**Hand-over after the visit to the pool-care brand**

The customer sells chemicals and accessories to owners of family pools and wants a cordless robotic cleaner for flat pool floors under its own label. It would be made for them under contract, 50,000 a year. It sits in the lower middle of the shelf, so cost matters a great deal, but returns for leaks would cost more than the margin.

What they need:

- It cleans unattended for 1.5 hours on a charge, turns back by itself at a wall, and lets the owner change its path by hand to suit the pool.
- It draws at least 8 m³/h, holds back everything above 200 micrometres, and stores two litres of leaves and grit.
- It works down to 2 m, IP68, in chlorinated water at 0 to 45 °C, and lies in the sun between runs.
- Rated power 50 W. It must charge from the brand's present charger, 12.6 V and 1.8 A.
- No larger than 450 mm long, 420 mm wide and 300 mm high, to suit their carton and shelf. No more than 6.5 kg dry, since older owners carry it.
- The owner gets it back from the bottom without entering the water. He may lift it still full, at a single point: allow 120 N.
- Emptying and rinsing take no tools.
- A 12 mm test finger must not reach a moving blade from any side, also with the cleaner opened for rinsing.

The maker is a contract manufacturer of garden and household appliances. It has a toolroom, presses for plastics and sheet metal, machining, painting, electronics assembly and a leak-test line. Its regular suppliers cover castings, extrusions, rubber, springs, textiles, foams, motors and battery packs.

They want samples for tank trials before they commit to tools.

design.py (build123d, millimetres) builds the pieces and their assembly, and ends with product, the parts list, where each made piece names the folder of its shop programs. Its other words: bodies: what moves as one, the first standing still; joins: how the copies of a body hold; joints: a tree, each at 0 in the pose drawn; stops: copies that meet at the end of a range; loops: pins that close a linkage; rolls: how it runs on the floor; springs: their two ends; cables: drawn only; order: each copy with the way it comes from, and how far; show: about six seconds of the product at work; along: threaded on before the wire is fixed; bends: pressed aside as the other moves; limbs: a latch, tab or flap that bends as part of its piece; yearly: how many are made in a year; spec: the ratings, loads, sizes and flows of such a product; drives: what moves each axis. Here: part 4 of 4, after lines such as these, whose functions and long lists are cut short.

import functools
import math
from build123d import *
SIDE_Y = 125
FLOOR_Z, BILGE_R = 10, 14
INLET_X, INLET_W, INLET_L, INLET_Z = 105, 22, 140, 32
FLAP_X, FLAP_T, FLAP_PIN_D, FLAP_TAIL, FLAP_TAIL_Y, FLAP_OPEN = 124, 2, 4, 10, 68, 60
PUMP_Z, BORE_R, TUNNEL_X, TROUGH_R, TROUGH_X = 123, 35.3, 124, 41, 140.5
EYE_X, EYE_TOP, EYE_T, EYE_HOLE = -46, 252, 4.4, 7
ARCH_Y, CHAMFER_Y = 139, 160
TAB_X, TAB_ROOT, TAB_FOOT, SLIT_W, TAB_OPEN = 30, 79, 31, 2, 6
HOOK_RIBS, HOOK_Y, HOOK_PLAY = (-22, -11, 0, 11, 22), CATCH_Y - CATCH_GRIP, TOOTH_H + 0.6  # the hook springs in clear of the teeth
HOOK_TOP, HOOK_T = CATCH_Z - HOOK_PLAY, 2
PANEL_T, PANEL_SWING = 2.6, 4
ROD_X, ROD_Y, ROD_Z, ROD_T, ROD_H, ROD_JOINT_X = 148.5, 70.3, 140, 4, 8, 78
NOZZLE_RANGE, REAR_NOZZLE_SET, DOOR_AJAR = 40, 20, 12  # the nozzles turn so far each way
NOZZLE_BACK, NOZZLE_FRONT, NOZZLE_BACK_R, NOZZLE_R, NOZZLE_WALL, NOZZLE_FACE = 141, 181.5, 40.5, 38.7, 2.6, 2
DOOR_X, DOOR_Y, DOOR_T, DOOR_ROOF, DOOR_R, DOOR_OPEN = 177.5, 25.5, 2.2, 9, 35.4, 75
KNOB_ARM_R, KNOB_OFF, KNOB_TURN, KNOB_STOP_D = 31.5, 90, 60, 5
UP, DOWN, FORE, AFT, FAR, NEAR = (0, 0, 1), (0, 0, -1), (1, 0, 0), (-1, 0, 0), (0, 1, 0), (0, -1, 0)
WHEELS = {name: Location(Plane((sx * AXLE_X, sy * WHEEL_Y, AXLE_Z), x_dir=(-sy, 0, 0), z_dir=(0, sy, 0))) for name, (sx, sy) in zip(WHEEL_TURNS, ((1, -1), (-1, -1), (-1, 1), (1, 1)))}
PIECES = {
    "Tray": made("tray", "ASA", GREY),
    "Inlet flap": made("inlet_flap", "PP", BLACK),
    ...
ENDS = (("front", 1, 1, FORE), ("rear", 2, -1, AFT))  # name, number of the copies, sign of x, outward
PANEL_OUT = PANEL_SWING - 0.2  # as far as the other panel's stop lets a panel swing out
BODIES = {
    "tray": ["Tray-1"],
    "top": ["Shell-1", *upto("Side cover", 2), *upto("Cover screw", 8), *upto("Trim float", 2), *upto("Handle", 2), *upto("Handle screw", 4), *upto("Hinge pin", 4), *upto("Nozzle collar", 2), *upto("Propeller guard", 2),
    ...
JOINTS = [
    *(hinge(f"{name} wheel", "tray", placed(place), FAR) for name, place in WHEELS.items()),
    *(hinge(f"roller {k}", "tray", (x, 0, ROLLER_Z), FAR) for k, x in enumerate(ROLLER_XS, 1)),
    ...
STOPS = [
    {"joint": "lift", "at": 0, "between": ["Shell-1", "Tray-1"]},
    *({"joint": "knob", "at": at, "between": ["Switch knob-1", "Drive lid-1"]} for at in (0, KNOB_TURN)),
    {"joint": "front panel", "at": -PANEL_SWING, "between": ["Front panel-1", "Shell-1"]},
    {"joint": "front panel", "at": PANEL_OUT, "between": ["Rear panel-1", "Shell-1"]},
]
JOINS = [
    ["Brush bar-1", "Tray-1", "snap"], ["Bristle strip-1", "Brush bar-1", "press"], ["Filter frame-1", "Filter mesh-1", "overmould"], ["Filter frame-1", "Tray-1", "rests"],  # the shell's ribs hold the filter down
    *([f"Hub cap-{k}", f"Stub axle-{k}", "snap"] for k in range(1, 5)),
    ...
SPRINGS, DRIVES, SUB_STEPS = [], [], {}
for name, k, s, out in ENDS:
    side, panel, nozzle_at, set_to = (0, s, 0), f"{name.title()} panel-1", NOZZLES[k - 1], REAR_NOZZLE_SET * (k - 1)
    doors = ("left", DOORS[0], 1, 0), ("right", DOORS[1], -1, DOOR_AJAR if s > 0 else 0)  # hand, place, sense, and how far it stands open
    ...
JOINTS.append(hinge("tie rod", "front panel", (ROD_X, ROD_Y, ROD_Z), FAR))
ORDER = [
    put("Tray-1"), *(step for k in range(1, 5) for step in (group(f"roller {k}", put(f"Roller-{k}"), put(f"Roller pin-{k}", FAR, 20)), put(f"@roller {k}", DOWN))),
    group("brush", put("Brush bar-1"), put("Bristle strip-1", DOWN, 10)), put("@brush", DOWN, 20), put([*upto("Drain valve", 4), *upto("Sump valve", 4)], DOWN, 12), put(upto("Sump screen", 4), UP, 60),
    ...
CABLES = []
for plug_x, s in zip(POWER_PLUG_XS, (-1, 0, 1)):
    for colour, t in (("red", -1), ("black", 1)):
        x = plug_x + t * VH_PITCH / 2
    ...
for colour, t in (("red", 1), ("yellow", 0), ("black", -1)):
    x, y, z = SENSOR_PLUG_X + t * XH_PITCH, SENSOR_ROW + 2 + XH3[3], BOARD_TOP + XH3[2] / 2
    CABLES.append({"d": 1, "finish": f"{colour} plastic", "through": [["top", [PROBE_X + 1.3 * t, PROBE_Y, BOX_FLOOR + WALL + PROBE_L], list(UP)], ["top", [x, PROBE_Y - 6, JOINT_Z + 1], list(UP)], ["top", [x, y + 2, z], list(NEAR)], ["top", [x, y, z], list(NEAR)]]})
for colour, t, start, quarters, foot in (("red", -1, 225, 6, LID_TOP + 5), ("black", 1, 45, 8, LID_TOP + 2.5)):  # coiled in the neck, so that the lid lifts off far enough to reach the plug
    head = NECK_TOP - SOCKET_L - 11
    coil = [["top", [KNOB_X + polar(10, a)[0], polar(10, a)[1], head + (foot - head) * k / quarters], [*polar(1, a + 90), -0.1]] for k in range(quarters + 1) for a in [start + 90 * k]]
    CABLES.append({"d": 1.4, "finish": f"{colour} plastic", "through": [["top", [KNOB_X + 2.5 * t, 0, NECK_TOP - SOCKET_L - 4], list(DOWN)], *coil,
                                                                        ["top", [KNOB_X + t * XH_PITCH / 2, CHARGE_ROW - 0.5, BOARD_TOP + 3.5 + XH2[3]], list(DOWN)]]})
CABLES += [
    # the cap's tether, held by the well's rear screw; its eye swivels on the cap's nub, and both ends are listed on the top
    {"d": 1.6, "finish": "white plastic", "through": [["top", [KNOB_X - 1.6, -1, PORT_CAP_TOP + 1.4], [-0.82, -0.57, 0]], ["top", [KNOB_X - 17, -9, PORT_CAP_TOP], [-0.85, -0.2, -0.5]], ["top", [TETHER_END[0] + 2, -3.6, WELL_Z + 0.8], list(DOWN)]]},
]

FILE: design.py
product = {
    "name": "Cordless robotic pool cleaner",
    "yearly": 50000,
    "pieces": PIECES,
    "bodies": BODIES,
    "joins": JOINS,
    "joints": JOINTS,
    "stops": STOPS,
    "loops": [{"between": ["tie rod", "rear panel"], "at": [-ROD_X, ROD_Y, ROD_Z], "axis": list(FAR)}],
    "limbs": [{"name": f"{name} latch", "of": f"Side cover-{k}", "box": [[-TAB_X, SIDE_Y + 5, 20], [TAB_X, CHAMFER_Y, TAB_ROOT]], "at": [0, s * 150.5, TAB_ROOT], "axis": [s, 0, 0], "range": [0, TAB_OPEN]}
              for name, k, s in (("far", 1, 1), ("near", 2, -1))],
    "springs": SPRINGS,
    "bends": [["Centring spring-1", "Shell-1"]],
    "drives": DRIVES,
    "rolls": {"along": list(FORE), "wheels": [[f"{name} wheel", f"Wheel-{k}"] for k, name in enumerate(WHEELS, 1)]},
    "cables": CABLES,
    "order": ORDER,
    "show": [
        {"move": {"knob": KNOB_TURN, "front nozzle": NOZZLE_RANGE, "rear nozzle": -REAR_NOZZLE_SET}, "seconds": 0.8},
        {"move": {"rear left door": DOOR_OPEN, "rear right door": DOOR_OPEN, "front right door": -DOOR_AJAR, "front flap": 45, "rear flap": 45, "rear propeller": 720, "front panel": -PANEL_SWING}, "seconds": 0.5},
        {"move": {"roll": 400, "rear propeller": 4320}, "seconds": 1.5, "steady": True},
        {"move": {"rear left door": 0, "rear right door": 0, "front left door": DOOR_OPEN, "front right door": DOOR_OPEN - DOOR_AJAR, "front propeller": 720, "front panel": PANEL_OUT}, "seconds": 0.6},
        {"move": {"roll": 0, "front propeller": 4320}, "seconds": 1.5, "steady": True},
        {"move": {"front left door": 0, "front right door": 0, "front flap": 0, "rear flap": 0, "front panel": 0, "knob": 0}, "seconds": 0.5},
        {"move": {"far latch": TAB_OPEN, "near latch": TAB_OPEN}, "seconds": 0.3},
        {"move": {"lift": 120}, "seconds": 1},
    ],
    "spec": {"size": [400, 360, 270], "grams": 5700, "volts": 11.1, "watts": 50, "run_hours": 1.5, "ip": 68, "depth_m": 2, "use": "outdoor, wet, swimming pool", "celsius": [0, 45],
             "ambient": 55,  # the most that the air in the sealed drive reaches: 10 K over the water
             "flows": [{"of": "water", "bar": 0.02, "in": [s * INLET_X, 0, FLOOR_Z + 3], "out": [s * (NOZZLE_FRONT - 1), 0, PUMP_Z], "bore": 10,
                        "open": {f"{name} flap": FLAP_OPEN, f"{name} left door": DOOR_OPEN, f"{name} right door": DOOR_OPEN - DOOR_AJAR}} for name, _, s, _ in ENDS],
             "loads": [{"on": "Handle-1", "newtons": 120, "way": [0.6, 0, 0.8]},  # lifted out full of water: by one handle, or by the cord
                       {"on": "Shell-1", "newtons": 120, "way": list(UP), "at": [EYE_X, 0, EYE_TOP - 4]},
                       {"on": "Side cover-1", "newtons": 60, "way": list(DOWN), "at": [0, HOOK_Y + 1, HOOK_TOP]}]},  # half of the full tray, on one latch
}
